**Kick-off: closed-loop stepper motor with holding brake**

Builders of routers and small mills want one motor for the vertical axis. It turns the ball screw in steps and keeps the spindle from sinking when power goes. We plan 20,000 a year at a factory cost of at most €75.

**Performance**
- 4.5 N m holding torque, 200 full steps a turn, 1,000 rpm top speed.
- The brake holds 4 N m without power. The braked shaft may give at most 1 degree at that torque.
- Shaft load: 220 N radial, 20 mm from the flange face, and 60 N axial.

**What it must fit**
- Machine bracket: NEMA 34, 86 mm square, four M6 screws on a 69.6 mm square with their heads on the motor's side, and a 40 mm pilot bore.
- Coupling: 14 h6 shaft standing out 42 mm, with a 5 x 5 x 25 key.
- Driver in the cabinet: two phases at 48 V and 5.6 A; 5 V for a 1,000-line encoder with differential outputs; 24 V for the brake, which can sag to 20 V.

**Limits**
- At most 155 mm long behind the flange face, and within the flange's square. The cable outlet may stand out 12 mm on one side. No cable may leave at the rear.
- At most 4.5 kg without cables.
- 40 C inside the machine, with long holding at full current. Wood dust and fine chips must not reach the brake or the encoder.
- Insulation that touches windings must be rated UL 94 V-0.

**Our means**
We are a medium-sized motor maker with presswork, machining, grinding, winding, potting and assembly. Regular suppliers offer castings, forgings, extrusions, mouldings in plastic and rubber, sintered parts, springs, sheet metal, circuit boards, plating and painting, besides catalogue parts.

# The design

**What the axis asks**

1. **Load cases.** There are three: holding at full current in a hot machine, side load from the coupling, and a power cut with the spindle hanging on the brake. The last must hold with poor friction, and the brake must still release with a hot coil at 20 V.

2. **Direct drive.** A smaller motor behind a 3:1 gearbox could give 4.5 N m, but it would have to turn at 3,000 rpm, where a stepper has little torque left, and gears add play. The shaft therefore drives the screw directly.

3. **Order along the shaft.** From the flange back come front cap 18 mm, stator 55, rear cap 15, encoder housing 14 and brake 36: 138 mm in all. Putting the encoder behind the brake would save no length, would take the shaft right through the brake, and would split the two cable outlets. In the middle, motor and encoder cables share one outlet and the brake comes off without touching the encoder. The price is a seal against lining dust.

**Torque from a 52 mm bore**

4. **Teeth.** Fifty rotor teeth and two phases give 7.2 / 4 = 1.8 degrees a step. Eight stator poles carry six teeth each. The air gap is 0.1 mm.

5. **Two magnet sets.** The four rotor cores are 10.5 mm long each. At a radius of 25.9 mm, 4.5 N m is 174 N round the rim. One magnet between two 21 mm cores would have to feed twice the tooth area, so there are two neodymium rings, each between its own pair of cores, with an aluminium spacer between the sets. The shaft is stainless 303, because a magnetic shaft would short-circuit the rings.

6. **Winding.** Each pole has 25 turns of 0.9 mm wire. Four coils in series make 0.4 ohm, so both phases lose 2 x 5.6² x 0.4 = 25 W cold. I estimate 4.6 N m with one phase on and 6.5 with both, still to be tested.

**Keeping a 0.1 mm gap under side load**

7. **Bearings.** Two 6202 bearings sit 68 mm apart. The radial load acts 29.5 mm beyond the front one, which takes 220 x 97.5 / 68 = 315 N; the rear takes 95 N. Taking the shaft as 19 mm between bearings, it bows about 0.002 mm. Under the front bearing, 220 N x 29.5 mm on the 15 mm seat gives 20 MPa; the 14.3 mm circlip groove sees 18 MPa before any notch factor.

8. **Fixed and sliding ends.** The front bearing is held both ways by shoulders and circlips, so it takes the axial load and keeps the code disc at its distance. The rear one slides, preloaded with about 90 N by a wave washer. An O-ring stops its outer ring from creeping.

9. **Centring.** Both caps have 2.5 mm spigots in the stator's own honed bore, with 0.03 mm play on the diameter. Four M4 x 80 screws clamp the frame from the flange side, their heads sunk below the mounting face.

**A brake for cold, heat and wear**

10. **Springs, not magnets.** A permanent-magnet brake releases only while its coil just cancels the magnet. Ours would see 24 / 45 x 1,220 = 650 ampere-turns cold and about 412 at 20 V and 100 C, too wide a spread. Springs need only enough pull.

11. **Torque.** Six springs of 57.4 N, ordered to within 5 %, press a disc with two linings of 26.5 mm mean radius: 344 x 2 x 0.0265 x 0.25 = 4.56 N m at the lowest friction, and 6.4 at 0.35. Springs of 51 N would give 4.05 N m new and 3.97 at a gap worn to 0.36 mm, with nothing left for their tolerance. The force comes from a stiff spring of eight working coils; a longer one would keep the sleeve screws from reaching their threads while it is still free.

12. **Release.** The springs push 354 N with the armature pulled in. At 20 V and 100 C I estimate a pull of 610 N across the new 0.2 mm gap and 375 N across 0.3 mm. The strongest springs push 340 x 1.05 = 357 N there, so 0.3 mm is the limit of wear at that heat.

13. **Setting the gap.** Shims at 20,000 a year cost labour. Instead six sleeves are pressed into the coil body and ground together to stand 9.5 mm over its face. Armature and disc take 9.3 of that. The sleeves also guide the armature.

14. **Play.** The spline has 0.1 mm at 11.1 mm radius, or 0.5 degrees. The armature's notches add 0.17 mm at 33.5 mm, or 0.3 degrees, and the shaft's own twist about 0.1.

15. **Shaft tail.** With the strongest springs and a friction of 0.35 the brake holds 6.7 N m. Counting only the 8.5 mm core under the keyway, that gives 56 MPa of shear, about half of what 303 bears before it yields.

**Heat, dust and cables**

16. **Encoder.** A reflective reader looks at a 1,000-line steel disc across 1.75 mm. I expect the housing to near 100 C, so the reader is a 115 C type. A line driver on the same board, good for 125 C, gives the differential outputs.

17. **Dust.** A rubber band covers the brake's gap, a plug its bore and a grommet its lead. A lip seal separates brake and encoder.

18. **Outlet.** Cable glands would stand out some 20 mm. A moulded clamp at the housing joint grips both 6 mm cables and stands out 9. The motor cable plugs in through a window in the rear cap after the motor is closed.

**How 20,000 a year and €75 shape the pieces**

- **Caps and housing: die-cast A380**, then turned, drilled and painted. Milled from plate, at perhaps 15 minutes each and €40 an hour, the three would cost €30 in machine time, 40 % of the target. Cast iron would add about 0.7 kg. Die casting asks for draft, even walls and cored holes.
- **Stator and rotor sheets:** M400-50A, stamped and interlocked in the die; the stator pack is welded.
- **Insulators, bobbin:** moulded PA6-GF30 V0.
- **Coil body:** S235, turned, because it carries flux and needs deep pockets.
- **Armature, fixed plate:** S235, blanked and ground.
- **Disc:** stamped stainless 304 carrier with bonded phenolic (bakelite) linings.
- **Brake hub:** sintered steel, so its spline needs no cutting.
- **Band, grommet, plug:** moulded NBR.
- **Bought:** bearings, magnets, code disc, shaft seal, circlips, keys, connectors and screws.

**Building the motor on its rotor**

1. Wind, varnish and bake the stator, hone its bore, then fit the connection board.
2. Press the cores on the shaft, with the magnets and the spacer bonded on between them; grind, lacquer and magnetise.
3. Fit the rear bearing, then the front cap with its bearing. Stand the shaft's output end in a nest.
4. Slide the stator over the rotor on a guide, since the magnets pull sideways. Add the rear cap and tie screws.
5. Plug in the motor cable; fit encoder board, code disc, housing and clamp.
6. Press on the brake hub. This takes an estimated 5 to 6 kN, too much for a bearing, so the nest backs the shaft's end face.
7. Fit the finished brake with its coil powered, so the disc is free to find the spline. Add the plug and output key.

For service, three screws from the rear release the brake. The rotor stays in its stator. Without power nothing else holds the spindle, so the machine must have a prop that carries it before the screws are loosened. A block on the machine's table will do: the service sheet must have the spindle lowered onto it under power, and a warning printed on the brake's rear face, beside the screws, says the same.

**Check against the brief**

- Holding torque 4.5 N m: to be tested; the one-phase estimate leaves little margin. If it falls short, the stack must use the 17 mm of length in hand.
- 200 steps: met, 360 / 1.8. 1,000 rpm: to be tested; under half the holding torque is left there.
- Brake 4 N m: not shown yet. With springs 5 % weak and the gap worn to 0.3 mm, 340 x 0.95 = 323 N is left, and at the lowest friction 323 x 2 x 0.0265 x 0.25 = 4.28 N m. That 7 % rests on an assumed friction and leaves out the springs' relaxation near 100 C; both must be measured hot before production starts.
- Release at 20 V: to be tested; at the worn gap the estimate leaves only 5 % over the strongest springs, which a coil at about 110 C uses up. Its temperature must be worked out, and the wear limit lowered to suit.
- Braked play: not shown; nominal sizes give 0.9 degrees with the shaft's twist. Only 0.1 is left for tolerances and wear, so the tolerances must be summed, the spline tightened if they need more, and the play tested over the brake's life.
- Shaft loads: met. The front bearing takes 315 N and, with the preload, 150 N axially; its static rating is about 3.7 kN. Even at a notch factor of 5 the circlip groove sees 90 MPa, and 303 bears about 240 in fatigue.
- Bracket and coupling: met, with 6.5 mm holes on 69.6 mm, room for the M6 heads, a 40 mm pilot, and a 14 h6 shaft 42 mm long with its 5 x 5 x 25 key. Driver interfaces: to be tested.
- Length: met, 138 of 155 mm. Width: met, nowhere more than the flange's 86 mm. Outlet: met, 9 of 12 mm; no cable leaves at the rear.
- Mass: estimated at 3.6 to 3.9 kg, to be weighed.
- 40 C at full current: to be tested; the encoder has about 15 C in hand, the nitrile rubber hardly any, so it must give way to FKM if it passes 100 C. A housing near 100 C burns at a touch, so the machine needs a guard that keeps hands off the motor and lets air through; the heat test must be run with it in place. The flange's square leaves no room for a guard on the motor itself, so it falls to the machine builder, who must still agree to it: the installation sheet must call for it, and the motor bears a printed sign for a hot surface.
- Dust: to be tested. The output end has only the bearing's shield, my weakest point here; if dust passes it, that bearing needs rubbing seals.
- V-0 insulation: the grade for insulators and bobbin must be shown to hold it at 0.8 mm, the bobbin's rim. The potting resin also touches the brake coil and is ordered as V-0; its rating in layers of only 0.3 to 0.6 mm is still to be confirmed.
- €75: not costed. Die casting, stamping, the sintered hub and the single grinding pass serve it, but the pieces and labour must still be added up.

design.py (build123d, millimetres) builds the pieces and their assembly, and ends with product, the parts list, where each made piece names the folder of its shop programs. Its other words: bodies: what moves as one, the first standing still; joins: how the copies of a body hold; joints: a tree, each at 0 in the pose drawn; after: joints that move first; flexible: thin and springy; stops: copies that meet at the end of a range; springs: their two ends; cables: drawn only; order: each copy with the way it comes from, and how far; show: about six seconds of the product at work; stands: false if it is held, hung or bolted down; mounted: what a wall, door or bench holds; in_place: wound, tied or threaded where it sits; carries: the load of its use; yearly: how many are made in a year; spec: the ratings, loads, sizes and flows of such a product; drives: what moves each axis; tools: tool points with their payload. Part 1 of 2:

FILE: design.py
"""Closed-loop hybrid stepper motor, 4.5 N m, with a 4 N m spring-applied holding brake.

It stands on its brake, shaft up, with the cables toward -y. Names that end in _Z are heights
above the brake's rear face.
"""
from math import atan2, cos, degrees, hypot, pi, radians, sin, tan

from build123d import *


# ---- Flange and body outline
FLANGE, FLANGE_T, FLANGE_R = 86, 10, 3
MOUNT_SQUARE, MOUNT_D = 69.6, 6.5  # NEMA 34 hole pattern
PILOT_D, PILOT_H = 40, 1.6
BODY, FLUTE, FLUTE_R, EDGE_R = 85.5, 13.25, 5, 3  # the flutes pass the head of an ISO 4762 M6
TIE_AT, NOTCH_W, NOTCH_H = (25, -38.5), 11.5, 4.2
TIE_LENGTH = 80
HOUSING_H, REAR_CAP_H, FRONT_CAP_H = 14, 15, 18
M25_CLEAR, M3_CLEAR, M4_CLEAR = 2.9, 3.4, 4.5
LEAD_IN, EDGE = 0.4, 0.3

# ---- Die castings
STOCK, OUTER_DRAFT, INNER_DRAFT, CAST_R = 0.5, 1, 2, 1
POCKET_FLAT, POCKET_R = 39, 6  # octagonal room for the end turns
FRONT_POCKET_H, REAR_FLOOR, HOUSING_FLOOR = 13, 3, 4
HUB_GROOVE_RADII, HUB_GROOVE_H = (20.3, 24), 12
SPIGOT_H, SPIGOT_PLAY = 2.5, 0.03
DOWEL_AT, DOWEL_D, DOWEL_H, DOWEL_IN = (-19.6, -39.5), 2.5, 8, 4.5  # ISO 2338; one clocks each joint of the frame
DOWEL_CLEAR, DOWEL_HOLE_H = 2.6, 5.2
LIP_D, LIP_T, REAR_HOLE_D = 30, 3, 24
REGISTER_D, REGISTER_WALL, REGISTER_H, REGISTER_DEPTH = 78, 3, 1.5, 2.5  # centres the housing on the rear cap
HOUSING_SCREW_AT, COUNTERBORE_D, COUNTERBORE_H = (-24.5, -37.8), 6.5, 5
HUB_RECESS_D, BRAKE_PILOT_D, BRAKE_PILOT_H, PLATE_PLAY = 27, 36, 3, 0.25
SEAL_D, SEAL_H, SEAL_GRIP = 19, 3, 0.4  # 13 x 19 x 3, keeps the linings' dust from the encoder
SEAL_SHOULDER_D, SEAL_SHOULDER_T = 16, 0.8
BRAKE_BOSS_D, BRAKE_BOSS_H = 9, 7.5
POST_D, POST_H, POST_RADIUS, POST_ANGLES = 6.5, 2, 31, (90, 235, 305)
WINDOW_W, WINDOW_H, WINDOW_Y = 16.6, 5.5, -20.9
BAY_W, BAY_Y = 17.4, -20.4  # a gap in the rear cap's hub, for the motor socket
RELIEF_D, RELIEF_H, REAR_RELIEF_H, TIE_RELIEF_H = 5, 10, 7, 5
TAP_CORE_D, TAP_CORE_H = 2.8, 6  # cored leads for the tie screws' threads

# ---- Cable outlet
BOSS_W, BOSS_Y, BOSS_R = 22.6, -52, 1
WELL_W, WELL_Y, WELL_END_Y, WELL_H = 12.4, -45, -28.2, 8
MOTOR_JACKET_Y, FLARE_H = -48, 2.2  # the clamp's bore flares where the cores fan out
CABLE_D, CABLE_X, BRAKE_CABLE_D = 6, 3, 4
GRIP_W, GRIP_H, GRIP_Y = 1.5, 0.5, -49.8  # a rib in boss and clamp bites each jacket all round
CLAMP_BACK_Y, CLAMP_EAR_H, CLAMP_WALL, CLAMP_BACK_H = -42.7, 3.6, 1.8, 7.8
HOOD_W, HOOD_H, MOULD_R = 11.5, 8.6, 0.4
CLAMP_SCREW_X, CLAMP_SCREW_Y = 8.7, -48.5
CLAMP_THREAD_H, CLAMP_DRILL_H = 8, 10
CORE_D, SIGNAL_D, WIRE_D, BRAKE_CORE_D, BRAKE_WIRE_D = 1.7, 0.9, 0.9, 1.2, 0.3

# ---- Stator
SHEET, STATOR_SHEETS, SHEET_NARROW = 0.5, 110, 0.2
SEAM_X, SEAM_W, SEAM_DEPTH, SEAM_R = 16.5, 3, 0.7, 2.5
DIMPLE_D, DIMPLE_H = 3, 0.25  # half-sheared pegs lock each sheet into the next
POLES, POLE_TEETH, ROTOR_TEETH = 8, 6, 50
BORE_D, AIR_GAP = 52, 0.1
TOOTH_DEPTH, TOOTH_SHARE, TOOTH_FLANK, TOOTH_ROOT_R = 1.2, 0.4, 12, 0.3
POLE_W, SHOE_BACK, YOKE_FLAT, YOKE_HALF, SLOT_MOUTH, SLOT_R = 10, 29.5, 37.5, 13, 2.8, 0.5
LINER_PLAY, LINER_WALL, LINER_DRAFT, LINER_H = 0.2, 1.5, 0.5, 27.2
END_PLATE_T, END_PLATE_FLAT, END_PLATE_HOLE_D = 1.2, 38.3, 55
FENCE_H, FENCE_T, FENCE_W, FENCE_RADIUS, RIM_T = 8, 1.8, 12, 29.4, 1.3
PIN_D, PIN_H, PIN_HOLE_D = 1.5, 2.4, 1.8
COIL_RADII, COIL_BUILD = (30.7, 35.8), 4.8  # 25 turns of 0.9 wire
BOARD_T, RING_BOARD_D, RING_BOARD_HOLE_D = 1.6, 76, 55
COIL_PAD_RADIUS, COIL_PAD_ANGLE = 36, 18
TAB_W, TAB_Y = 15, -20.7  # carries the motor socket's pins, clear of the fences
HEADER, HEADER_AT, HEADER_PITCH, HEADER_BACK = (15.65, 9.9, 4.4), (1.5, -22.3), 3, 1  # Micro-Fit 43650-0400, by its row of pins
HEADER_PIN, HEADER_PIN_HOLE_D, HEADER_TAIL, PEG_D, PEG_AT = 0.64, 1.02, 3.2, 3, (2.35, -4.32)
PHASE_PLUG, PHASE_PLUG_DEPTH, PHASE_WAY, LATCH = (12.85, 14, 3.9), 6.4, 2.5, (4, 10, 1)  # Micro-Fit 43645-0400

# ---- Rotor
SHAFT_D, SHAFT_UNDER, SHAFT_OUT, SHAFT_CHAMFER = 14, 0.006, 42, 0.8  # ground to the middle of 14 h6
SEAT_D, COLLAR_D, COLLAR_H, ENCODER_SEAT_D, BRAKE_SEAT_D = 19, 21, 2.5, 13, 11
PRESS, SLIP, CORE_PRESS = 0.01, 0.02, 0.05  # PRESS is on the radius, CORE_PRESS on the diameter
BEARING_PRESS = 0.005  # the bearing seats are ground to the middle of 15 k5
KEY_PRESS = 0.03  # keyways P9
CORE_SHEETS, MAGNET_D, MAGNET_T, SPACER_D, SPACER_T, RING_BORE_D = 21, 48, 2, 40, 2, 19.2
CORE_HOLES, CORE_HOLE_D, CORE_HOLE_RADIUS = 6, 6, 14.5  # cut the rotor's inertia
CORE_DIMPLE_RADIUS, CENTRE_HOLE_H = 20, 3
TONGUE_W, TONGUE_H, TONGUE_PLAY = 4, 1.1, 0.1
OUTPUT_KEY, OUTPUT_KEYWAY_H, OUTPUT_KEY_END = (5, 25), 3, 4
BRAKE_KEY, BRAKE_KEYWAY_H, HUB_KEYWAY_H = (4, 12), 2.5, 1.8  # DIN 6885 A 4x4x12
ROTOR_ANGLE = 57.6
BEARING_BORE, BEARING_D, BEARING_W, INNER_RING_D, RING_GAP = 15, 35, 11, 21.4, 0.5  # 6202
BORE_CLIP = (37, 1.5, 3.4)  # DIN 472 35: groove, thickness, width
FRONT_CLIP, HUB_CLIP = (14.3, 1, 2.2), (10.5, 1, 1.8)  # DIN 471 15 and 11
CLIP_PLAY, CLIP_LAND = 0.1, 3
O_RING_CORD, O_RING_GROOVE, O_RING_H = 1.5, (37.4, 2), 7.5  # keeps the rear bearing from creeping
WAVE_D, WAVE_HOLE_D, WAVE_T, WAVES, WAVE_ROOM, WAVE_BITE = 34.5, 28, 0.4, 3, 2, 0.15

# ---- Encoder
ENCODER_BOARD_D, ENCODER_BOARD_HOLE_D, BOARD_NOTCH_W, BOARD_NOTCH_Y = 70, 20, 18, -28
CODE_DISC_D, CODE_DISC_T, CODE_RADIUS, CODE_GAP = 41, 0.3, 18, 1.75  # 1,000 lines at 225 to the inch
CODE_HUB_D, CODE_HUB_H, CODE_PILOT_D, CODE_PILOT_H, SET_SCREW_LENGTH = 25, 6, 16, 1.5, 5
READER = (4, 4, 1.05)  # AEDR-9820
LINE_DRIVER, DRIVER_LEAD, DRIVER_PITCH, DRIVER_X = (3.9, 9.9, 1.75), (6, 0.4, 0.2), 1.27, 27  # SOIC-16, outside the code disc
SOCKET, PLUG, PLUG_DEPTH, SOCKET_Y, SOCKET_PITCH = (10.75, 4, 4.25), (8.75, 5.7, 3.2), 3.2, -24.6, 1.25  # JST GH

# ---- Brake
BRAKE_D, BRAKE_CHAMFER = 78, 0.6
COIL_BODY_H, BRAKE_BORE_D, GROOVE_DS, GROOVE_Z = 22.7, 22, (37, 58), 4.7
BRAKE_GAP, ARMATURE_D, ARMATURE_T, PLATE_T = 0.2, 76, 4.8, 3.8
DISC_D, CARRIER_T, LINING_HOLE_D, LINING_T = 58, 1.5, 48, 1.5
BRAKE_RADIUS, SLEEVE_ANGLE, FIXING_ANGLE, FIXING_BORE_D, FIXING_BORE_H = 33.5, 30, 90, 7.4, 7.5
SLEEVES, SLEEVE_D, SLEEVE_PRESS, SLEEVE_SEAT_H, SLEEVE_NOTCH_W = 6, 7, 0.03, 3.5, 7.2
SLEEVE_LEAD_IN, REAM_STOCK, REAM_SHORT = 0.9, 0.2, 0.5  # the lead-in clears the unreamed foot of the seat
COUNTERSINK_D, SUNK_HEAD_D, BODY_THREAD_H, BODY_DRILL_H = 9.2, 8.96, 13.2, 15.5  # ISO 10642 M4
SPRINGS, SPRING_D, SPRING_WIRE, SPRING_COILS, SPRING_FREE = 6, 6.5, 1, 8, 22.7  # working coils; 57.4 N each as fitted, within 5 %
SPRING_POCKET_D, SPRING_POCKET_H = 7, 15
SPLINE_TEETH, SPLINE_DS, SPLINE_FLANK, SPLINE_PLAY, SPLINE_H = 16, (20.4, 24), 20, 0.05, 4
HUB_H, HUB_GAP, SPLINE_LEAD_IN = 14, 1, 0.8
NOSE_W, NOSE_H, NOSE_LAND = 1.2, 2, 0.2  # the hub's cone draws a loose disc to the middle
BOBBIN_H, BOBBIN_WALL, BOBBIN_PLAY, BRAKE_COIL_D, POTTING_T = 17.3, 1, 0.3, 56.8, 0.5
LEAD_POCKET_W, LEAD_POCKET_RADIUS = 8, 33  # room beside the coil for the lead's bend and its two joints
LUG_W, LUG_RADIUS, LUG_T, START_SLOT_W = 7, 31.5, 1.8, 1
TERMINAL_D, TERMINAL_H, TERMINAL_X = 0.8, 4.5, 2
STRAP_W, STRAP_T, STRAP_HEAD = 1.8, 0.8, (3, 2.4, 3.2)  # a miniature cable tie
BAND_Z = 17.5
BAND_STRETCH = 1  # its bore is drawn as moulded and its outside as stretched
BAND_PROFILE = [(39.7, 0), (40.5, 3.5), (40.2, 6), (39.8, 8.5), (40.2, 11), (39.8, 13.5), (39.9, 15.5), (40, 17.5)]  # radius, height
GROMMET_ANGLE, GROMMET_Z, GROMMET_D, GROMMET_T = -45, 9.5, 9, 2.2
GROMMET_HOLE_D, GROMMET_NECK, GROMMET_GRIP, BARB_D, BARB_H = 6, 2.2, 0.5, 7.2, 1.2
DUST_PLUG_H, DUST_PLUG_WALL, DUST_PLUG_GRIP, DUST_RIM_D, DUST_RIM_T, DUST_RIM_PLAY = 7, 2, 0.8, 26, 1.5, 0.4
BEAD_R, BEAD_GROOVE_W, BEAD_GROOVE_H, BAND_BEAD_Z, PLUG_BEAD_Z = 0.8, 2, 1, 19.5, 4.7

# ---- Plugs at the cables' far ends: width, length, height, ways
DSUB, MOTOR_PLUG, BRAKE_PLUG = (31, 32, 15, 15), (18, 20, 10, 4), (10, 20, 8, 2)
DSUB_AT, MOTOR_PLUG_AT, BRAKE_PLUG_AT = (191, -52), (164, -52), (148, -52)

# ---- Sizes that follow
TOOTH_PITCH, POLE_PITCH = 360 / ROTOR_TEETH, 360 / POLES
ROTOR_D = BORE_D - 2 * AIR_GAP
STACK_H, CORE_H = STATOR_SHEETS * SHEET, CORE_SHEETS * SHEET
SET_H = 2 * CORE_H + MAGNET_T
ARMATURE_Z = COIL_BODY_H + BRAKE_GAP
DISC_Z = ARMATURE_Z + ARMATURE_T
PLATE_Z = DISC_Z + CARRIER_T + 2 * LINING_T
SLEEVE_Z = COIL_BODY_H - SLEEVE_SEAT_H
SLEEVE_H = PLATE_Z - SLEEVE_Z
STRAP_RADIUS = BRAKE_D / 2 - GROMMET_NECK - BARB_H - STRAP_HEAD[2] / 2
JACKET_END = STRAP_RADIUS - STRAP_W / 2
LEAD_BEND_R = 3 * BRAKE_CORE_D
TERMINAL_RADIUS, TERMINAL_Z = JACKET_END - LEAD_BEND_R, GROOVE_Z + BOBBIN_H - TERMINAL_H
SPRING_Z = COIL_BODY_H - SPRING_POCKET_H
HOUSING_Z = PLATE_Z + PLATE_T
REAR_CAP_Z = HOUSING_Z + HOUSING_H
STACK_Z = REAR_CAP_Z + REAR_CAP_H
FRONT_CAP_Z = STACK_Z + STACK_H
FLANGE_Z = FRONT_CAP_Z + FRONT_CAP_H
TIP_Z = FLANGE_Z + SHAFT_OUT
REAR_BEARING_Z = REAR_CAP_Z + REAR_FLOOR + WAVE_ROOM
ROTOR_Z = REAR_BEARING_Z + BEARING_W + COLLAR_H
SET_ZS = [ROTOR_Z, ROTOR_Z + SET_H + SPACER_T]
FRONT_BEARING_Z = FRONT_CAP_Z + LIP_T
FRONT_CLIP_Z = FRONT_BEARING_Z + BEARING_W
RING_BOARD_Z = STACK_Z - FENCE_H - BOARD_T
ENCODER_FACE_Z = REAR_CAP_Z - POST_H - BOARD_T
CODE_DISC_Z = ENCODER_FACE_Z - READER[2] - CODE_GAP - CODE_DISC_T
SEAL_Z = HOUSING_Z - BRAKE_PILOT_H + SEAL_SHOULDER_T
HUB_Z = HOUSING_Z - BRAKE_PILOT_H - HUB_GAP - HUB_H
HUB_GROOVE_Z = HUB_Z - HUB_CLIP[1] - CLIP_PLAY
TAIL_Z = HUB_Z - CLIP_LAND
OUTPUT_KEY_Z = TIP_Z - OUTPUT_KEY_END - OUTPUT_KEY[1] / 2
BRAKE_KEY_Z = HUB_Z + HUB_H / 2
SHAFT_STEPS = [  # diameter, and the height at which it ends; play comes off the shaft and press is added to it
    (BRAKE_SEAT_D + 2 * PRESS, HUB_Z + HUB_H),
    (ENCODER_SEAT_D - SLIP, CODE_DISC_Z + CODE_PILOT_H),
    (BEARING_BORE + BEARING_PRESS, ROTOR_Z - COLLAR_H),
    (COLLAR_D, ROTOR_Z),
    (SEAT_D + CORE_PRESS, FRONT_BEARING_Z),
    (BEARING_BORE + BEARING_PRESS, FRONT_CLIP_Z + CLIP_LAND),
    (SHAFT_D - SHAFT_UNDER, TIP_Z),
]
STANDING = (Align.CENTER, Align.CENTER, Align.MIN)
HANGING = (Align.CENTER, Align.CENTER, Align.MAX)


# ---- Points and outlines; a corner is (x, y) or (x, y, radius)
def turned(point, angle):
    c, s = cos(radians(angle)), sin(radians(angle))
    return (point[0] * c - point[1] * s, point[0] * s + point[1] * c, *point[2:])


def polar(radius, angle):
    return turned((radius, 0), angle)


def around(points, count):
    return [turned(p, k * 360 / count) for k in range(count) for p in points]


def lean(height, angle):
    return height * tan(radians(angle))


MOUNT_HOLES = around([(MOUNT_SQUARE / 2, MOUNT_SQUARE / 2)], 4)
TIE_HOLES = around([TIE_AT], 4)
HOUSING_HOLES = around([HOUSING_SCREW_AT], 4)
POSTS = [polar(POST_RADIUS, a) for a in POST_ANGLES]
CLAMP_HOLES = [(side * CLAMP_SCREW_X, CLAMP_SCREW_Y) for side in (-1, 1)]
PINS = around([polar(FENCE_RADIUS, POLE_PITCH)], 4)
ROTOR_HOLES = around([(0, CORE_HOLE_RADIUS)], CORE_HOLES)
SLEEVE_HOLES = around([polar(BRAKE_RADIUS, SLEEVE_ANGLE)], 3)
FIXING_HOLES = around([polar(BRAKE_RADIUS, FIXING_ANGLE)], 3)
TERMINALS = [(side * TERMINAL_X, TERMINAL_RADIUS) for side in (-1, 1)]
SPRING_POCKETS = around([(BRAKE_RADIUS, 0)], SPRINGS)
DOWEL_HOLES = around([DOWEL_AT], 4)
CORE_DIMPLES = around([(-CORE_DIMPLE_RADIUS, 0)], 3)
HEADER_PINS = [((k - 1.5) * HEADER_PITCH, 0) for k in range(4)]  # B-, A-, A+, B+
HEADER_PEGS = [(side * PEG_AT[0], PEG_AT[1]) for side in (-1, 1)]


def body_corners(width, narrow=0, seams=False):
    """The square with fluted corners; the sides at +y and -y stand closer by narrow."""
    wall, corners = width / 2 - FLUTE, []
    for k in range(4):
        half = (width - narrow * (k % 2)) / 2
        side = [(half, -wall, EDGE_R)]
        for y in (-SEAM_X, SEAM_X) if seams else ():
            side += [(half, y - SEAM_W / 2), (half - SEAM_DEPTH, y, SEAM_R), (half, y + SEAM_W / 2)]
        corners += [turned(p, 90 * k) for p in side + [(half, wall, EDGE_R), (wall, wall, FLUTE_R)]]
    return corners


def octagon_corners(flat, radius):
    return around([(flat, lean(flat, POLE_PITCH / 2), radius)], POLES)


def box_corners(width, y0, y1, radius):
    return [(-width / 2, y0, radius), (width / 2, y0, radius), (width / 2, y1, radius), (-width / 2, y1, radius)]


def slot_corners(inset=0, radius=SLOT_R):
    """A winding slot, lying about the x axis."""
    half_pitch, neck = POLE_PITCH / 2, POLE_W / 2 + inset
    shoe = turned((SHOE_BACK, POLE_W / 2), -half_pitch)[0] + inset
    yoke = turned((YOKE_FLAT, YOKE_HALF), -half_pitch)[0] - inset
    c, s = polar(1, half_pitch)
    on_pole = [((shoe - neck * s) / c, neck), (YOKE_FLAT - inset, neck), (YOKE_FLAT - inset, (yoke - (YOKE_FLAT - inset) * c) / s)]
    half = [turned(p, -half_pitch) for p in on_pole]
    return [(x, y, radius) for x, y in half] + [(x, -y, radius) for x, y in reversed(half)]


def gap_corners(diameter, way):
    """The gap between two teeth, about the x axis; way is 1 in the stator and -1 in the rotor."""
    x, y = polar(diameter / 2, TOOTH_PITCH * (1 - TOOTH_SHARE) / 2)
    over = TOOTH_DEPTH / 3
    mouth, root = y + lean(over, TOOTH_FLANK), y - lean(TOOTH_DEPTH, TOOTH_FLANK)
    floor = x + way * TOOTH_DEPTH
    return [(x - way * over, -mouth), (floor, -root, TOOTH_ROOT_R), (floor, root, TOOTH_ROOT_R), (x - way * over, mouth)][::way]


def spline_corners(play=0):
    """The brake hub's teeth, grown by play."""
    root, tip = (d / 2 + 2 * play for d in SPLINE_DS)
    pitch = sum(SPLINE_DS) / 4
    foot, crest = (pi * pitch / SPLINE_TEETH / 2 + play - lean(r - pitch, SPLINE_FLANK) for r in (root, tip))
    return around([(root, -foot, 0.4), (tip, -crest, 0.4), (tip, crest, 0.4), (root, foot, 0.4)], SPLINE_TEETH)


def clip_groove(clip, diameter, z):
    return [(diameter / 2, z), (clip[0] / 2, z), (clip[0] / 2, z + clip[1] + CLIP_PLAY), (diameter / 2, z + clip[1] + CLIP_PLAY)]


def shaft_profile(stock=0):
    """Radius and height from tail to tip, with a lead-in at each step; stock is left for grinding."""
    tail, tip = SHAFT_STEPS[0][0] / 2, SHAFT_STEPS[-1][0] / 2
    points = [(tail - LEAD_IN, TAIL_Z), (tail + stock, TAIL_Z + LEAD_IN + stock)]
    for (d, z), (next_d, _) in zip(SHAFT_STEPS, SHAFT_STEPS[1:]):
        if next_d > d:
            points += [(d / 2 + stock, z), (next_d / 2 - EDGE, z), (next_d / 2 + stock, z + EDGE + stock)]
        elif next_d == 2 * tip:
            points += [(d / 2 + stock, z - (d - next_d) / 2 - stock), (next_d / 2 + stock, z - stock)]
        else:
            points += [(d / 2 + stock, z - EDGE - stock), (d / 2 - EDGE, z), (next_d / 2 + stock, z)]
    return points + [(tip + stock, TIP_Z - SHAFT_CHAMFER - stock), (tip - SHAFT_CHAMFER, TIP_Z)]


# ---- Features that several pieces share
def level(z):
    return Plane.XY.offset(z)


def outline(corners, plane=Plane.XY):
    with BuildSketch(plane) as sketch:
        Polygon(*[c[:2] for c in corners], align=None)
        for radius in sorted({c[2] for c in corners if c[2:]}):
            spots = [c for c in corners if c[2:] == (radius,)]
            fillet([v for v in sketch.vertices() if any(hypot(v.X - x, v.Y - y) < 0.001 for x, y, _ in spots)], radius)
    return sketch.sketch


def discs(diameter, points, z):
    with BuildSketch(level(z)) as sketch:
        with Locations(*points):
            Circle(diameter / 2)
    return sketch.sketch


def drafted(sketch, height, angle, end_radius=0):
    """A sketch drawn up (or down) by height, narrowing by the draft angle."""
    solids = []
    for face in sketch.faces():
        with BuildPart() as prism:
            extrude(face, abs(height), dir=(0, 0, height))
            walls = prism.faces() - prism.faces().filter_by(Plane.XY)
            draft(walls, Plane((0, 0, face.center().Z), z_dir=(0, 0, height)), angle)
            if end_radius:
                fillet(prism.faces().sort_by(Axis.Z)[-1 if height > 0 else 0].edges(), end_radius)
        solids += prism.solids()
    return solids


def lathed(corners):
    """A section of (radius, height) corners, turned about z."""
    with BuildPart() as part:
        revolve(outline(corners, Plane.XZ), Axis.Z)
    return part.part


def ring(outer_d, inner_d, height, z=0):
    with BuildPart() as part:
        with BuildSketch(level(z)):
            Circle(outer_d / 2)
            Circle(inner_d / 2, mode=Mode.SUBTRACT)
        extrude(amount=height)
    return part.part


def bearing_hub(face, floor, way):
    """A cap's hub as cast, from its floor to just inside the stator bore, which lies that way."""
    tip = face + way * (SPIGOT_H + STOCK)
    radius = BORE_D / 2 + STOCK - lean(SPIGOT_H + STOCK, INNER_DRAFT)
    return drafted(discs(2 * radius, [(0, 0)], tip), floor - way - tip, -INNER_DRAFT)


def hub_groove(face, way):
    """The cored ring between the bearing's boss and the spigot."""
    tip = face + way * (SPIGOT_H + STOCK)
    (inner, outer), floor, slope = HUB_GROOVE_RADII, tip - way * HUB_GROOVE_H, lean(HUB_GROOVE_H, INNER_DRAFT)
    return lathed([(inner, tip), (outer, tip), (outer - slope, floor, CAST_R), (inner + slope, floor, CAST_R)])


def spigot_profile(diameter, face, way, height=SPIGOT_H):
    """A turned spigot, from its end to its shoulder."""
    tip = face + way * height
    return [(diameter / 2 - LEAD_IN, tip), (diameter / 2, tip - way * LEAD_IN), (diameter / 2, face)]


def spigot_cut(diameter, face, way, height=SPIGOT_H, from_radius=0):
    """What the lathe takes off round a spigot."""
    tip, clear = face + way * height, face + way * (height + 2)
    return lathed([(from_radius, clear), (from_radius, tip), *spigot_profile(diameter, face, way, height), (FLANGE, face), (FLANGE, clear)])


def dowel_hole(diameter, face, way):
    """A blind hole with a broken mouth, for a dowel that stands out that way."""
    radius, floor = diameter / 2, face - way * DOWEL_HOLE_H
    with BuildPart() as hole, Locations(DOWEL_AT):
        add(lathed([(0, face), (radius + EDGE, face), (radius, face - way * EDGE), (radius, floor), (0, floor - way * lean(radius, 31))]))
    return hole.part


def circles_at(part, z, radius):
    return [e for e in part.edges().filter_by(GeomType.CIRCLE) if abs(e.arc_center.Z - z) < 0.001 and abs(e.radius - radius) < 1]


# ---- Castings
def notch_cores():
    """The four tie screw notches."""
    with BuildSketch(level(FRONT_CAP_H + 2 * STOCK)) as sketch:
        with PolarLocations(0, 4), Locations((TIE_AT[0], TIE_AT[1] - NOTCH_W / 2)):
            RectangleRounded(NOTCH_W, 2 * NOTCH_W - 1.5, 5)
    return drafted(sketch.sketch, -NOTCH_H - 2 * STOCK, INNER_DRAFT, 0.6)


def front_cap_casting():
    top = FRONT_CAP_H + STOCK
    with BuildPart() as cap:
        add(drafted(outline(body_corners(FLANGE), level(top)), -top - STOCK, OUTER_DRAFT))
        add(drafted(outline(box_corners(FLANGE, -FLANGE / 2, FLANGE / 2, FLANGE_R), level(top)), -FLANGE_T - STOCK, OUTER_DRAFT))
        add(drafted(discs(PILOT_D + 2 * STOCK, [(0, 0)], top), PILOT_H, INNER_DRAFT))
        add(drafted(outline(octagon_corners(POCKET_FLAT, POCKET_R), level(-STOCK)), FRONT_POCKET_H + STOCK, INNER_DRAFT, 2 * CAST_R), mode=Mode.SUBTRACT)
        add(bearing_hub(0, FRONT_POCKET_H, -1))
        fillet(circles_at(cap, FRONT_POCKET_H, BORE_D / 2 + 1), CAST_R)
        add(hub_groove(0, -1), mode=Mode.SUBTRACT)
        add(drafted(discs(BEARING_D - 1.4 * STOCK, [(0, 0)], top + PILOT_H), LIP_T + STOCK - top - PILOT_H, 1.5, CAST_R), mode=Mode.SUBTRACT)
        add(drafted(discs(LIP_D - 2 * STOCK, [(0, 0)], -SPIGOT_H - STOCK), SPIGOT_H + 2 * LIP_T, INNER_DRAFT), mode=Mode.SUBTRACT)
        add(notch_cores(), mode=Mode.SUBTRACT)
        # Cored leads for the drills, and reliefs in the thick corners
        add(drafted(discs(MOUNT_D - 1.4 * STOCK, MOUNT_HOLES, FRONT_CAP_H - FLANGE_T), FLANGE_T + STOCK, INNER_DRAFT), mode=Mode.SUBTRACT)
        add(drafted(discs(M4_CLEAR - STOCK, TIE_HOLES, -STOCK), top - NOTCH_H, INNER_DRAFT), mode=Mode.SUBTRACT)
        add(drafted(discs(RELIEF_D, HOUSING_HOLES, -STOCK), FRONT_POCKET_H + 2, INNER_DRAFT, CAST_R), mode=Mode.SUBTRACT)
    return cap.part


def front_bore_profile():
    mouth, seat = FRONT_CAP_H + PILOT_H, BEARING_D / 2
    return [(seat + LEAD_IN, mouth), (seat, mouth - LEAD_IN), (seat, LIP_T), (LIP_D / 2, LIP_T), (LIP_D / 2, -SPIGOT_H - 1)]


def make_front_cap():
    bore = front_bore_profile()
    with BuildPart() as cap:
        add(front_cap_casting())
        add(spigot_cut(PILOT_D, FRONT_CAP_H, 1, PILOT_H), mode=Mode.SUBTRACT)
        add(spigot_cut(BORE_D - SPIGOT_PLAY, 0, -1), mode=Mode.SUBTRACT)
        add(lathed([(0, bore[0][1]), *bore, (0, bore[-1][1])]), mode=Mode.SUBTRACT)
        add(lathed(clip_groove(BORE_CLIP, LIP_D, LIP_T + BEARING_W)), mode=Mode.SUBTRACT)
        add(dowel_hole(DOWEL_D, 0, -1), mode=Mode.SUBTRACT)
        with Locations(level(FRONT_CAP_H)):
            with Locations(*MOUNT_HOLES):
                CounterSinkHole(MOUNT_D / 2, MOUNT_D / 2 + EDGE, counter_sink_angle=90)
            with Locations(*TIE_HOLES):
                Hole(M4_CLEAR / 2)
    return cap.part


def rear_pocket():
    top = REAR_CAP_H + STOCK
    return drafted(outline(octagon_corners(POCKET_FLAT, POCKET_R), level(top)), REAR_FLOOR - top, INNER_DRAFT, CAST_R)


def rear_cap_casting():
    top, under = REAR_CAP_H + STOCK, -REGISTER_H - STOCK
    inside = REGISTER_D - 2 * REGISTER_WALL
    with BuildPart() as cap:
        add(drafted(outline(body_corners(BODY), level(top)), -top - STOCK, OUTER_DRAFT))
        add(rear_pocket(), mode=Mode.SUBTRACT)
        add(bearing_hub(REAR_CAP_H, REAR_FLOOR, 1))
        fillet(circles_at(cap, REAR_FLOOR, BORE_D / 2 + 1), CAST_R)
        add(hub_groove(REAR_CAP_H, 1), mode=Mode.SUBTRACT)
        add(drafted(discs(BEARING_D - 1.4 * STOCK, [(0, 0)], top + SPIGOT_H), REAR_FLOOR + STOCK - top - SPIGOT_H, 1.5, CAST_R), mode=Mode.SUBTRACT)
        # Underside: the housing's register and three posts for the encoder board
        add(drafted(discs(REGISTER_D + 2 * STOCK, [(0, 0)], -STOCK), -REGISTER_H, INNER_DRAFT))
        add(drafted(discs(inside, [(0, 0)], under), -under, 2 * INNER_DRAFT, CAST_R), mode=Mode.SUBTRACT)
        add(drafted(discs(POST_D, POSTS, 0), -POST_H, 2 * INNER_DRAFT))
        add(drafted(discs(REAR_HOLE_D - 2 * STOCK, [(0, 0)], 0), 2 * REAR_FLOOR, INNER_DRAFT), mode=Mode.SUBTRACT)
        # The motor socket drops into the bay, and its plug comes in by the window
        bay = box_corners(BAY_W, -POST_RADIUS, BAY_Y, CAST_R)
        with Locations((HEADER_AT[0], 0)):
            add(drafted(outline(bay, level(REAR_FLOOR)), top + SPIGOT_H, -INNER_DRAFT), mode=Mode.SUBTRACT)
            add(drafted(outline(box_corners(WINDOW_W, BOSS_Y, WINDOW_Y, CAST_R), level(WINDOW_H)), under - WINDOW_H, -INNER_DRAFT), mode=Mode.SUBTRACT)
        for holes, depth in ((HOUSING_HOLES, REAR_RELIEF_H), (TIE_HOLES, TIE_RELIEF_H)):
            add(drafted(discs(RELIEF_D, holes, top), -depth, INNER_DRAFT, CAST_R), mode=Mode.SUBTRACT)
        add(drafted(discs(TAP_CORE_D, TIE_HOLES, -STOCK), TAP_CORE_H, INNER_DRAFT), mode=Mode.SUBTRACT)
    return cap.part


def rear_bore_profile():
    mouth, seat = REAR_CAP_H + SPIGOT_H, BEARING_D / 2
    return [(seat + LEAD_IN, mouth), (seat, mouth - LEAD_IN), (seat, REAR_FLOOR), (REAR_HOLE_D / 2, REAR_FLOOR), (REAR_HOLE_D / 2, -1)]


def o_ring_groove():
    return clip_groove(O_RING_GROOVE, LIP_D, O_RING_H - (O_RING_GROOVE[1] + CLIP_PLAY) / 2)


def make_rear_cap():
    bore = rear_bore_profile()
    with BuildPart() as cap:
        add(rear_cap_casting())
        add(spigot_cut(BORE_D - SPIGOT_PLAY, REAR_CAP_H, 1), mode=Mode.SUBTRACT)
        add(spigot_cut(REGISTER_D - SPIGOT_PLAY, 0, -1, REGISTER_H, from_radius=REGISTER_D / 2 - REGISTER_WALL - STOCK), mode=Mode.SUBTRACT)
        add(lathed([(0, bore[0][1]), *bore, (0, bore[-1][1])]), mode=Mode.SUBTRACT)
        add(lathed(o_ring_groove()), mode=Mode.SUBTRACT)
        add([dowel_hole(DOWEL_D, 0, -1), dowel_hole(DOWEL_D, REAR_CAP_H, 1)], mode=Mode.SUBTRACT)
        for thread, holes in ((4, TIE_HOLES), (3, HOUSING_HOLES), (2.5, POSTS)):
            with Locations(*holes):
                Hole(thread / 2)
    return cap.part


def cable_way(z):
    """The two cables side by side, where boss and clamp meet."""
    with BuildPart() as way:
        with BuildSketch(Plane.XZ.offset(-CLAMP_BACK_Y - 1)):
            with Locations((0, z)):
                SlotCenterToCenter(2 * CABLE_X, CABLE_D)
        extrude(amount=CLAMP_BACK_Y - BOSS_Y + 2)
        with BuildSketch(Plane.XZ.offset(-GRIP_Y)):
            with Locations((0, z)):
                Rectangle(BOSS_W, BOSS_W)
                with GridLocations(2 * CABLE_X, 0, 2, 1):
                    Circle(CABLE_D / 2 - GRIP_H, mode=Mode.SUBTRACT)
        extrude(amount=GRIP_W, mode=Mode.SUBTRACT)
    return way.part


def housing_outside():
    top = HOUSING_H + STOCK
    with BuildSketch(level(top)) as sketch:
        add(outline(body_corners(BODY)))
        add(outline(box_corners(BOSS_W, BOSS_Y, 0, BOSS_R)))
        fillet([v for v in sketch.vertices() if hypot(abs(v.X) - BOSS_W / 2, v.Y + BODY / 2) < 0.001], BOSS_R)
    return drafted(sketch.sketch, -top - STOCK, OUTER_DRAFT)


def housing_casting():
    top, mouth = HOUSING_H + STOCK, SEAL_Z + SEAL_H - HOUSING_Z
    with BuildSketch(level(top)) as bosses:
        with PolarLocations(BRAKE_RADIUS + BRAKE_BOSS_D / 2, 3, FIXING_ANGLE):
            SlotCenterToCenter(BRAKE_BOSS_D, BRAKE_BOSS_D)
    with BuildPart() as room:
        add(drafted(discs(REGISTER_D - 2 * STOCK, [(0, 0)], top), HOUSING_FLOOR - top, INNER_DRAFT))
        with Locations((0, 0, BRAKE_BOSS_H - top)):
            add(drafted(bosses.sketch, -BRAKE_BOSS_H, -INNER_DRAFT), mode=Mode.SUBTRACT)
        fillet(room.edges().filter_by_position(Axis.Z, 0, BRAKE_BOSS_H + 0.1), 0.8)
    with BuildPart() as housing:
        add(housing_outside())
        add(room.part, mode=Mode.SUBTRACT)
        add(drafted(discs(BRAKE_PILOT_D + 2 * STOCK, [(0, 0)], -STOCK), -BRAKE_PILOT_H, INNER_DRAFT))
        fillet(circles_at(housing, -STOCK, BRAKE_PILOT_D / 2 + STOCK), STOCK)
        # Room for the code disc's hub, the seal's seat and the shaft's hole
        add(drafted(discs(HUB_RECESS_D, [(0, 0)], HOUSING_FLOOR), mouth - HOUSING_FLOOR, INNER_DRAFT, STOCK), mode=Mode.SUBTRACT)
        add(drafted(discs(SEAL_D - 2 * STOCK, [(0, 0)], mouth), STOCK - SEAL_H, INNER_DRAFT, STOCK), mode=Mode.SUBTRACT)
        add(drafted(discs(SEAL_SHOULDER_D - 2 * STOCK, [(0, 0)], mouth), -2 * SEAL_H, INNER_DRAFT), mode=Mode.SUBTRACT)
        add(drafted(outline(box_corners(WELL_W, WELL_Y, WELL_END_Y, 2 * CAST_R), level(top)), -WELL_H - STOCK, INNER_DRAFT, CAST_R), mode=Mode.SUBTRACT)
        add(cable_way(HOUSING_H), mode=Mode.SUBTRACT)
        add(drafted(outline(box_corners(2 * CABLE_X + CABLE_D + 1, BOSS_Y - 2, WELL_END_Y, CAST_R), level(HOUSING_H)), 2 * STOCK, -INNER_DRAFT), mode=Mode.SUBTRACT)
        add(drafted(discs(RELIEF_D, TIE_HOLES, top), -RELIEF_H - STOCK, INNER_DRAFT, CAST_R), mode=Mode.SUBTRACT)
        add(drafted(discs(COUNTERBORE_D, HOUSING_HOLES, -STOCK), COUNTERBORE_H + STOCK, INNER_DRAFT), mode=Mode.SUBTRACT)
    return housing.part


def register_profile():
    seat, floor = REGISTER_D / 2, HOUSING_H - REGISTER_DEPTH
    return [(seat + LEAD_IN, HOUSING_H), (seat, HOUSING_H - LEAD_IN), (seat, floor), (seat - 2, floor)]


def seal_seat_profile():
    seat, floor = SEAL_D / 2, SEAL_Z - HOUSING_Z
    mouth = floor + SEAL_H
    return [(seat + LEAD_IN, mouth), (seat, mouth - LEAD_IN), (seat, floor), (SEAL_SHOULDER_D / 2, floor), (SEAL_SHOULDER_D / 2, -BRAKE_PILOT_H - 1)]


def make_encoder_housing():
    register, seat = register_profile(), seal_seat_profile()
    with BuildPart() as housing:
        add(housing_casting())
        split(bisect_by=level(HOUSING_H), keep=Keep.BOTTOM)
        add(spigot_cut(BRAKE_PILOT_D - PLATE_PLAY, 0, -1, BRAKE_PILOT_H), mode=Mode.SUBTRACT)
        add(lathed([*register, (register[-1][0], HOUSING_H)]), mode=Mode.SUBTRACT)
        add(lathed([(0, seat[0][1]), *seat, (0, seat[-1][1])]), mode=Mode.SUBTRACT)
        add(dowel_hole(DOWEL_CLEAR, HOUSING_H, 1), mode=Mode.SUBTRACT)
        for diameter, holes in ((M3_CLEAR, HOUSING_HOLES), (4, FIXING_HOLES)):
            with Locations(*holes):
                Hole(diameter / 2)
        with Locations(level(HOUSING_H)), Locations(*CLAMP_HOLES):
            Hole(2.5 / 2, CLAMP_THREAD_H)
            Hole(2.05 / 2, CLAMP_DRILL_H)
    return housing.part


def clamp_outside():
    with BuildPart() as clamp:
        add(drafted(outline(box_corners(BOSS_W, BOSS_Y, CLAMP_BACK_Y, BOSS_R)), HOOD_H, OUTER_DRAFT, 0.5))
        # Steps for the screw heads on both sides of the hood, then the lower back plate
        for z, back in ((CLAMP_EAR_H, CLAMP_BACK_Y - CLAMP_WALL), (CLAMP_BACK_H, 0)):
            with BuildSketch(level(HOOD_H + 1)) as steps:
                with GridLocations(2 * HOOD_W, 0, 2, 1):
                    add(outline(box_corners(HOOD_W, BOSS_Y - 2, back, BOSS_R)))
            add(drafted(steps.sketch, z - HOOD_H - 1, OUTER_DRAFT, MOULD_R), mode=Mode.SUBTRACT)
    return clamp.part


def make_cable_clamp():
    with BuildPart() as clamp:
        add(clamp_outside())
        add(cable_way(0), mode=Mode.SUBTRACT)
        for y, flare in ((CLAMP_BACK_Y - FLARE_H, 0), (CLAMP_BACK_Y, FLARE_H)):
            with BuildSketch(Plane.XZ.offset(-y)):
                SlotCenterToCenter(2 * CABLE_X, CABLE_D - EDGE + 1.5 * flare)
        loft(mode=Mode.SUBTRACT)
        hollow = box_corners(HOOD_W - 2 * CLAMP_WALL, BOSS_Y + CLAMP_WALL + STOCK, CLAMP_BACK_Y - CLAMP_WALL, BOSS_R)
        add(drafted(outline(hollow), HOOD_H - CLAMP_WALL, OUTER_DRAFT, 0.5), mode=Mode.SUBTRACT)
        with Locations(*CLAMP_HOLES):
            Hole(M25_CLEAR / 2)
    return clamp.part


# ---- Stator
def stator_gap_angles():
    return [p * POLE_PITCH + (k - (POLE_TEETH - 2) / 2) * TOOTH_PITCH for p in range(POLES) for k in range(POLE_TEETH - 1)]


def make_stator_lamination():
    """The die locks the sheets into a pack, turning every second one a quarter turn to even out the strip's grain."""
    with BuildPart() as sheet:
        with BuildSketch():
            add(outline(body_corners(BODY, SHEET_NARROW, seams=True)))
            Circle(BORE_D / 2, mode=Mode.SUBTRACT)
            with PolarLocations(0, POLES, POLE_PITCH / 2):
                add(outline(slot_corners()), mode=Mode.SUBTRACT)
            with PolarLocations(BORE_D / 2, POLES, POLE_PITCH / 2):
                Rectangle(POLE_W, SLOT_MOUTH, mode=Mode.SUBTRACT)
            with Locations(*[Rot(Z=a) for a in stator_gap_angles()]):
                add(outline(gap_corners(BORE_D, 1)), mode=Mode.SUBTRACT)
            with Locations(*TIE_HOLES):
                Circle(M4_CLEAR / 2, mode=Mode.SUBTRACT)
            with Locations(*DOWEL_HOLES):
                Circle(DOWEL_CLEAR / 2, mode=Mode.SUBTRACT)
        extrude(amount=SHEET)
        extrude(discs(DIMPLE_D, HOUSING_HOLES, SHEET), DIMPLE_H)
        extrude(discs(DIMPLE_D, HOUSING_HOLES, 0), DIMPLE_H, mode=Mode.SUBTRACT)
    return sheet.part


def liner_cores():
    """The room for the wire in one slot, and the winding needle's way into it."""
    room = drafted(outline(slot_corners(LINER_PLAY + LINER_WALL), level(END_PLATE_T)), -LINER_H - 2, -LINER_DRAFT)
    with BuildSketch(level(END_PLATE_T)) as mouth:
        with Locations((SHOE_BACK, 0)):
            Rectangle(6, SLOT_MOUTH)
    return room + drafted(mouth.sketch, -LINER_H - 2, -LINER_DRAFT)


def make_slot_insulator():
    """An end plate on z = 0, eight liners that reach to the stack's middle, and fences for the end turns."""
    with BuildSketch(level(END_PLATE_T)) as fences:
        with PolarLocations(FENCE_RADIUS, POLES):
            Rectangle(FENCE_T, FENCE_W)
    with BuildPart() as insulator:
        add(drafted(outline(octagon_corners(END_PLATE_FLAT, POCKET_R)), FENCE_H, LINER_DRAFT))
        add(drafted(outline(octagon_corners(END_PLATE_FLAT - RIM_T, POCKET_R - RIM_T), level(FENCE_H)),
                    END_PLATE_T - FENCE_H, LINER_DRAFT, MOULD_R), mode=Mode.SUBTRACT)
        Hole(END_PLATE_HOLE_D / 2)
        with PolarLocations(0, POLES, POLE_PITCH / 2):
            add(drafted(outline(slot_corners(LINER_PLAY, 2 * SLOT_R)), -LINER_H, LINER_DRAFT))
            add(liner_cores(), mode=Mode.SUBTRACT)
        add(drafted(fences.sketch, FENCE_H - END_PLATE_T, LINER_DRAFT))
        roots = insulator.edges().filter_by_position(Axis.Z, END_PLATE_T - 0.01, END_PLATE_T + 0.01)
        fillet([e for e in roots if abs(e.length - FENCE_W) < 0.01], EDGE)
        extrude(discs(PIN_D, PINS, FENCE_H), PIN_H)
        chamfer(insulator.edges().group_by(Axis.Z)[-1], EDGE)
    return insulator.part


def make_stator_coil():
    """Wound round the pole on +x, about the stack's middle."""
    width, height = POLE_W + 2 * (LINER_PLAY + LINER_WALL), STACK_H + 2 * END_PLATE_T
    with BuildPart() as coil:
        with BuildSketch(Plane.YZ.offset(COIL_RADII[0])):
            RectangleRounded(width + 2 * COIL_BUILD, height + 2 * COIL_BUILD, COIL_BUILD + 1)
            Rectangle(width, height, mode=Mode.SUBTRACT)
        extrude(amount=COIL_RADII[1] - COIL_RADII[0])
        fillet([e for f in coil.faces().filter_by(Plane.YZ) for e in f.outer_wire().edges()], WIRE_D)
    return coil.part


def make_connection_board():
    with BuildPart() as board:
        with BuildSketch() as sketch:
            Circle(RING_BOARD_D / 2)
            Circle(RING_BOARD_HOLE_D / 2, mode=Mode.SUBTRACT)
            with Locations((HEADER_AT[0], 0)):
                add(outline(box_corners(TAB_W, -FENCE_RADIUS, TAB_Y, 1)))
            fillet([v for v in sketch.vertices() if v.Y < TAB_Y - 2], 0.5)
        extrude(amount=BOARD_T)
        with Locations(*PINS):
            Hole(PIN_HOLE_D / 2)
        for diameter, holes in ((HEADER_PIN_HOLE_D, HEADER_PINS), (PEG_D, HEADER_PEGS)):
            with Locations(HEADER_AT), Locations(*holes):
                Hole(diameter / 2)
    return board.part


def phase_ways(size):
    """Four contact ways on the plane y = 0; their cut corners key the plug."""
    with BuildSketch(Plane.XZ) as ways:
        with Locations(*HEADER_PINS):
            Rectangle(size, size)
        chamfer(ways.vertices().group_by(Axis.Y)[-1], 0.6)
    return ways.sketch


def make_motor_socket():
    """It hangs under the board's face z = 0, with its row of pins on the x axis and its mouth toward -y."""
    width, depth, height = HEADER
    mouth = HEADER_BACK - depth
    with BuildPart() as socket:
        with Locations((0, mouth + depth / 2)):
            Box(width, depth, height, align=HANGING)
        with BuildSketch():
            with Locations(*HEADER_PINS):
                Rectangle(HEADER_PIN, HEADER_PIN)
            with Locations(*HEADER_PEGS):
                Circle(PEG_D / 2 - SLIP)
        extrude(amount=HEADER_TAIL)
        extrude(Pos(0, mouth, -height / 2) * phase_ways(PHASE_WAY), PHASE_PLUG_DEPTH, dir=(0, 1, 0), mode=Mode.SUBTRACT)
        with BuildSketch(Plane.YZ):
            Polygon((mouth, -height), (mouth + 2, -height - LATCH[2]), (mouth + 2, -height), align=None)
        extrude(amount=LATCH[0] / 4, both=True)
    return socket.part


def make_phase_plug():
    """Its shoulder is y = 0; its latch hooks behind the socket's ramp."""
    width, length, height = PHASE_PLUG
    back, tip, hook = PHASE_PLUG_DEPTH - length, 3.2, -HEADER[2] / 2 - 0.1
    arm = hook - LATCH[2]
    with BuildPart() as plug:
        with Locations((0, back / 2)):
            Box(width, -back, height)
        extrude(phase_ways(PHASE_WAY - 0.1), PHASE_PLUG_DEPTH - 0.1, dir=(0, 1, 0))
        with BuildSketch(Plane.YZ):
            Polygon((tip - LATCH[1], arm - LATCH[2]), (tip, arm - LATCH[2]), (tip, arm), (2.4, hook), (2.05, hook), (2.05, arm),
                    (-1.5, arm), (-1.5, 0), (-2.5, 0), (-2.5, arm), (tip - LATCH[1], arm), align=None)
        extrude(amount=LATCH[0] / 2, both=True)
    return plug.part


# ---- Rotor
def keyways():
    """Width, length, height of the middle and radius of the floor; all lie on +x."""
    seat = FRONT_BEARING_Z - ROTOR_Z + COLLAR_H
    return [
        (OUTPUT_KEY[0] - KEY_PRESS, OUTPUT_KEY[1], OUTPUT_KEY_Z, SHAFT_D / 2 - OUTPUT_KEYWAY_H),
        (TONGUE_W, seat + 2 * TONGUE_W, FRONT_BEARING_Z - seat / 2, SEAT_D / 2 - TONGUE_H - 2 * TONGUE_PLAY),
        (BRAKE_KEY[0] - KEY_PRESS, BRAKE_KEY[1], BRAKE_KEY_Z, BRAKE_SEAT_D / 2 - BRAKE_KEYWAY_H),
    ]


def make_shaft():
    """Its tail is z = 0."""
    with BuildPart() as shaft:
        with Locations((0, 0, -TAIL_Z)):
            add(lathed([(0, TAIL_Z), *shaft_profile(), (0, TIP_Z)]), rotation=(0, 0, 180))
            add(lathed(clip_groove(FRONT_CLIP, COLLAR_D, FRONT_CLIP_Z)), mode=Mode.SUBTRACT)
            add(lathed(clip_groove(HUB_CLIP, COLLAR_D, HUB_GROOVE_Z)), mode=Mode.SUBTRACT)
            add(lathed([(0, TIP_Z - CENTRE_HOLE_H), (lean(CENTRE_HOLE_H, 30), TIP_Z), (0, TIP_Z)]), mode=Mode.SUBTRACT)
        for width, length, middle, floor in keyways():
            with BuildSketch(Plane.YZ.offset(floor)):
                with Locations((0, middle - TAIL_Z)):
                    SlotOverall(length, width, rotation=90)
            extrude(amount=COLLAR_D, mode=Mode.SUBTRACT)
    return shaft.part

def rotor_sheet():
    """The tongue lies a quarter pitch off a gap, so a core that is turned over is offset by half a pitch."""
    with BuildPart() as sheet:
        with BuildSketch():
            Circle(ROTOR_D / 2)
            with PolarLocations(0, ROTOR_TEETH, TOOTH_PITCH / 4):
                add(outline(gap_corners(ROTOR_D, -1)), mode=Mode.SUBTRACT)
            Circle(SEAT_D / 2, mode=Mode.SUBTRACT)
            with Locations((SEAT_D / 2, 0)):
                RectangleRounded(2 * TONGUE_H, TONGUE_W - TONGUE_PLAY, TOOTH_ROOT_R)
            with Locations(*ROTOR_HOLES):
                Circle(CORE_HOLE_D / 2, mode=Mode.SUBTRACT)
        extrude(amount=SHEET)
    return sheet.part


def make_rotor_lamination():
    with BuildPart() as sheet:
        add(rotor_sheet())
        extrude(discs(DIMPLE_D, CORE_DIMPLES, SHEET), DIMPLE_H)
        extrude(discs(DIMPLE_D, CORE_DIMPLES, 0), DIMPLE_H, mode=Mode.SUBTRACT)
    return sheet.part


def make_rotor_end_sheet():
    """A core's last sheet is pierced in place of its dimples, so the cores leave the die apart and lie flat on the magnets."""
    with BuildPart() as sheet:
        add(rotor_sheet())
        with Locations(*CORE_DIMPLES):
            Hole(DIMPLE_D / 2)
    return sheet.part


def make_rotor_magnet():
    """North pole up."""
    return ring(MAGNET_D, RING_BORE_D, MAGNET_T)


def make_rotor_spacer():
    return ring(SPACER_D, RING_BORE_D, SPACER_T)


def make_bearing_inner_ring():
    return ring(INNER_RING_D, BEARING_BORE, BEARING_W)


def make_bearing_outer_ring():
    with BuildPart() as outer:
        add(ring(BEARING_D, INNER_RING_D + RING_GAP, BEARING_W))
        chamfer(outer.edges().filter_by(GeomType.CIRCLE).group_by(SortBy.RADIUS)[-1], EDGE)
    return outer.part


def make_o_ring():
    with BuildPart() as o_ring:
        Torus((BEARING_D + O_RING_CORD) / 2, O_RING_CORD / 2)
    return o_ring.part


def make_shaft_seal():
    """Its lip points down, toward the brake, and is drawn as moulded."""
    outer, lip = SEAL_D / 2, (ENCODER_SEAT_D - SEAL_GRIP) / 2
    return lathed([(outer - EDGE, 0), (outer, EDGE), (outer, SEAL_H), (lip + 1, SEAL_H), (lip, 0.8), (lip + 0.9, 0.4),
                   (lip + 1.6, SEAL_H - 1), (outer - 1, SEAL_H - 1), (outer - 1, 0)])


def make_wave_washer():
    """Free height 4.5, and 90 N as fitted."""
    rise, steps = (WAVE_ROOM - WAVE_T) / 2 + WAVE_BITE, 8
    with BuildPart() as wave:
        for k in range(steps + 1):
            with BuildSketch(Plane.XZ.rotated((0, 0, k * 360 / WAVES / steps))):
                with Locations(((WAVE_D + WAVE_HOLE_D) / 4, rise * sin(2 * pi * k / steps))):
                    Rectangle((WAVE_D - WAVE_HOLE_D) / 2, WAVE_T)
        loft()
    with BuildPart() as washer:
        with PolarLocations(0, WAVES):
            add(wave.part)
    return washer.part


def circlip(clip, way):
    """Way is 1 on a shaft and -1 in a bore."""
    groove, thickness, width = clip
    lug_radius = groove / 2 + way * 0.85 * width
    lugs = [polar(lug_radius, 180 + side * degrees(atan2(1.1 * width, lug_radius))) for side in (-1, 1)]
    with BuildPart() as part:
        with BuildSketch():
            Circle(max(groove / 2, groove / 2 + way * width))
            Circle(min(groove / 2, groove / 2 + way * width), mode=Mode.SUBTRACT)
            Rectangle(groove, 1.6 * width, align=(Align.MAX, Align.CENTER), mode=Mode.SUBTRACT)
            with Locations(*lugs):
                Circle(0.55 * width)
                Circle(0.28 * width, mode=Mode.SUBTRACT)
        extrude(amount=thickness)
    return part.part


def make_bore_circlip():
    return circlip(BORE_CLIP, -1)


def make_shaft_circlip():
    return circlip(FRONT_CLIP, 1)


def make_hub_circlip():
    return circlip(HUB_CLIP, 1)


def parallel_key(width, length):
    with BuildPart() as key:
        with BuildSketch(Plane.YZ):
            SlotOverall(length, width, rotation=90)
        extrude(amount=width)
    return key.part


def make_output_key():
    return parallel_key(*OUTPUT_KEY)


def make_brake_key():
    return parallel_key(*BRAKE_KEY)


# ---- Encoder
def make_encoder_board():
    """Parts on top; it is fitted face down."""
    with BuildPart() as board:
        add(ring(ENCODER_BOARD_D, ENCODER_BOARD_HOLE_D, BOARD_T))
        extrude(outline(box_corners(BOARD_NOTCH_W, BOSS_Y, BOARD_NOTCH_Y, 1)), BOARD_T, mode=Mode.SUBTRACT)
        with Locations(*POSTS):
            Hole(M25_CLEAR / 2)
    return board.part


def make_encoder_reader():
    with BuildPart() as reader:
        Box(*READER, align=STANDING)
    return reader.part


def make_line_driver():
    """Its leads are drawn straight."""
    with BuildPart() as driver:
        Box(*LINE_DRIVER, align=STANDING)
        with GridLocations(0, DRIVER_PITCH, 1, 8):
            Box(*DRIVER_LEAD, align=STANDING)
    return driver.part


def make_encoder_socket():
    with BuildPart() as socket:
        Box(*SOCKET, align=STANDING)
        with Locations((0, (PLUG_DEPTH - SOCKET[1]) / 2, SOCKET[2] / 2)):
            Box(PLUG[0], PLUG_DEPTH, PLUG[2], mode=Mode.SUBTRACT)
            with Locations((0, 0, PLUG[2] / 4)):
                Box(PLUG[0] + 1, PLUG_DEPTH, 0.8, mode=Mode.SUBTRACT)
    return socket.part


def make_encoder_plug():
    """Its two side ribs key it in the socket."""
    with BuildPart() as plug:
        Box(PLUG[0] + 2 * PRESS, PLUG[1], PLUG[2] + 2 * PRESS)
        with Locations((0, 0, PLUG[2] / 4)):
            Box(PLUG[0] + 0.9, PLUG[1], 0.7)
    return plug.part


def make_code_disc():
    return ring(CODE_DISC_D, CODE_PILOT_D, CODE_DISC_T)


def code_hub_profile():
    """The outside, from the pilot's end down."""
    pilot = spigot_profile(CODE_PILOT_D - SPIGOT_PLAY, CODE_HUB_H, 1, CODE_PILOT_H)
    return [*pilot, (CODE_HUB_D / 2 - EDGE, CODE_HUB_H), (CODE_HUB_D / 2, CODE_HUB_H - EDGE), (CODE_HUB_D / 2, 0)]


def make_code_disc_hub():
    top, bore = CODE_HUB_H + CODE_PILOT_H, ENCODER_SEAT_D / 2
    with BuildPart() as hub:
        add(lathed([(bore, 0), (bore, top - EDGE), (bore + EDGE, top), *code_hub_profile()]))
        with BuildSketch(Plane.XZ):
            with Locations((0, CODE_HUB_H / 2)):
                Circle(3 / 2)
        extrude(amount=CODE_HUB_D, mode=Mode.SUBTRACT)
    return hub.part


# ---- Brake
def lead_plane(radius):
    """Square to the brake lead, looking outward."""
    return Plane((*polar(radius, GROMMET_ANGLE), GROMMET_Z), x_dir=(*polar(1, GROMMET_ANGLE + 90), 0), z_dir=(*polar(1, GROMMET_ANGLE), 0))


def bead_grooves():
    """Floor diameter and both flanks of the grooves that hold the dust band and the dust plug."""
    floors = (BRAKE_D - 2 * BEAD_GROOVE_H, BRAKE_BORE_D + 2 * BEAD_GROOVE_H)
    return [(floor, z - BEAD_GROOVE_W / 2, z + BEAD_GROOVE_W / 2) for floor, z in zip(floors, (BAND_BEAD_Z, PLUG_BEAD_Z))]


def lead_pocket(z):
    with BuildSketch(level(z)) as sketch:
        with PolarLocations(LEAD_POCKET_RADIUS - LEAD_POCKET_W / 2, 1, GROMMET_ANGLE):
            SlotCenterToCenter(LEAD_POCKET_W, LEAD_POCKET_W)
        Circle(sum(GROOVE_DS) / 4, mode=Mode.SUBTRACT)
    return sketch.sketch
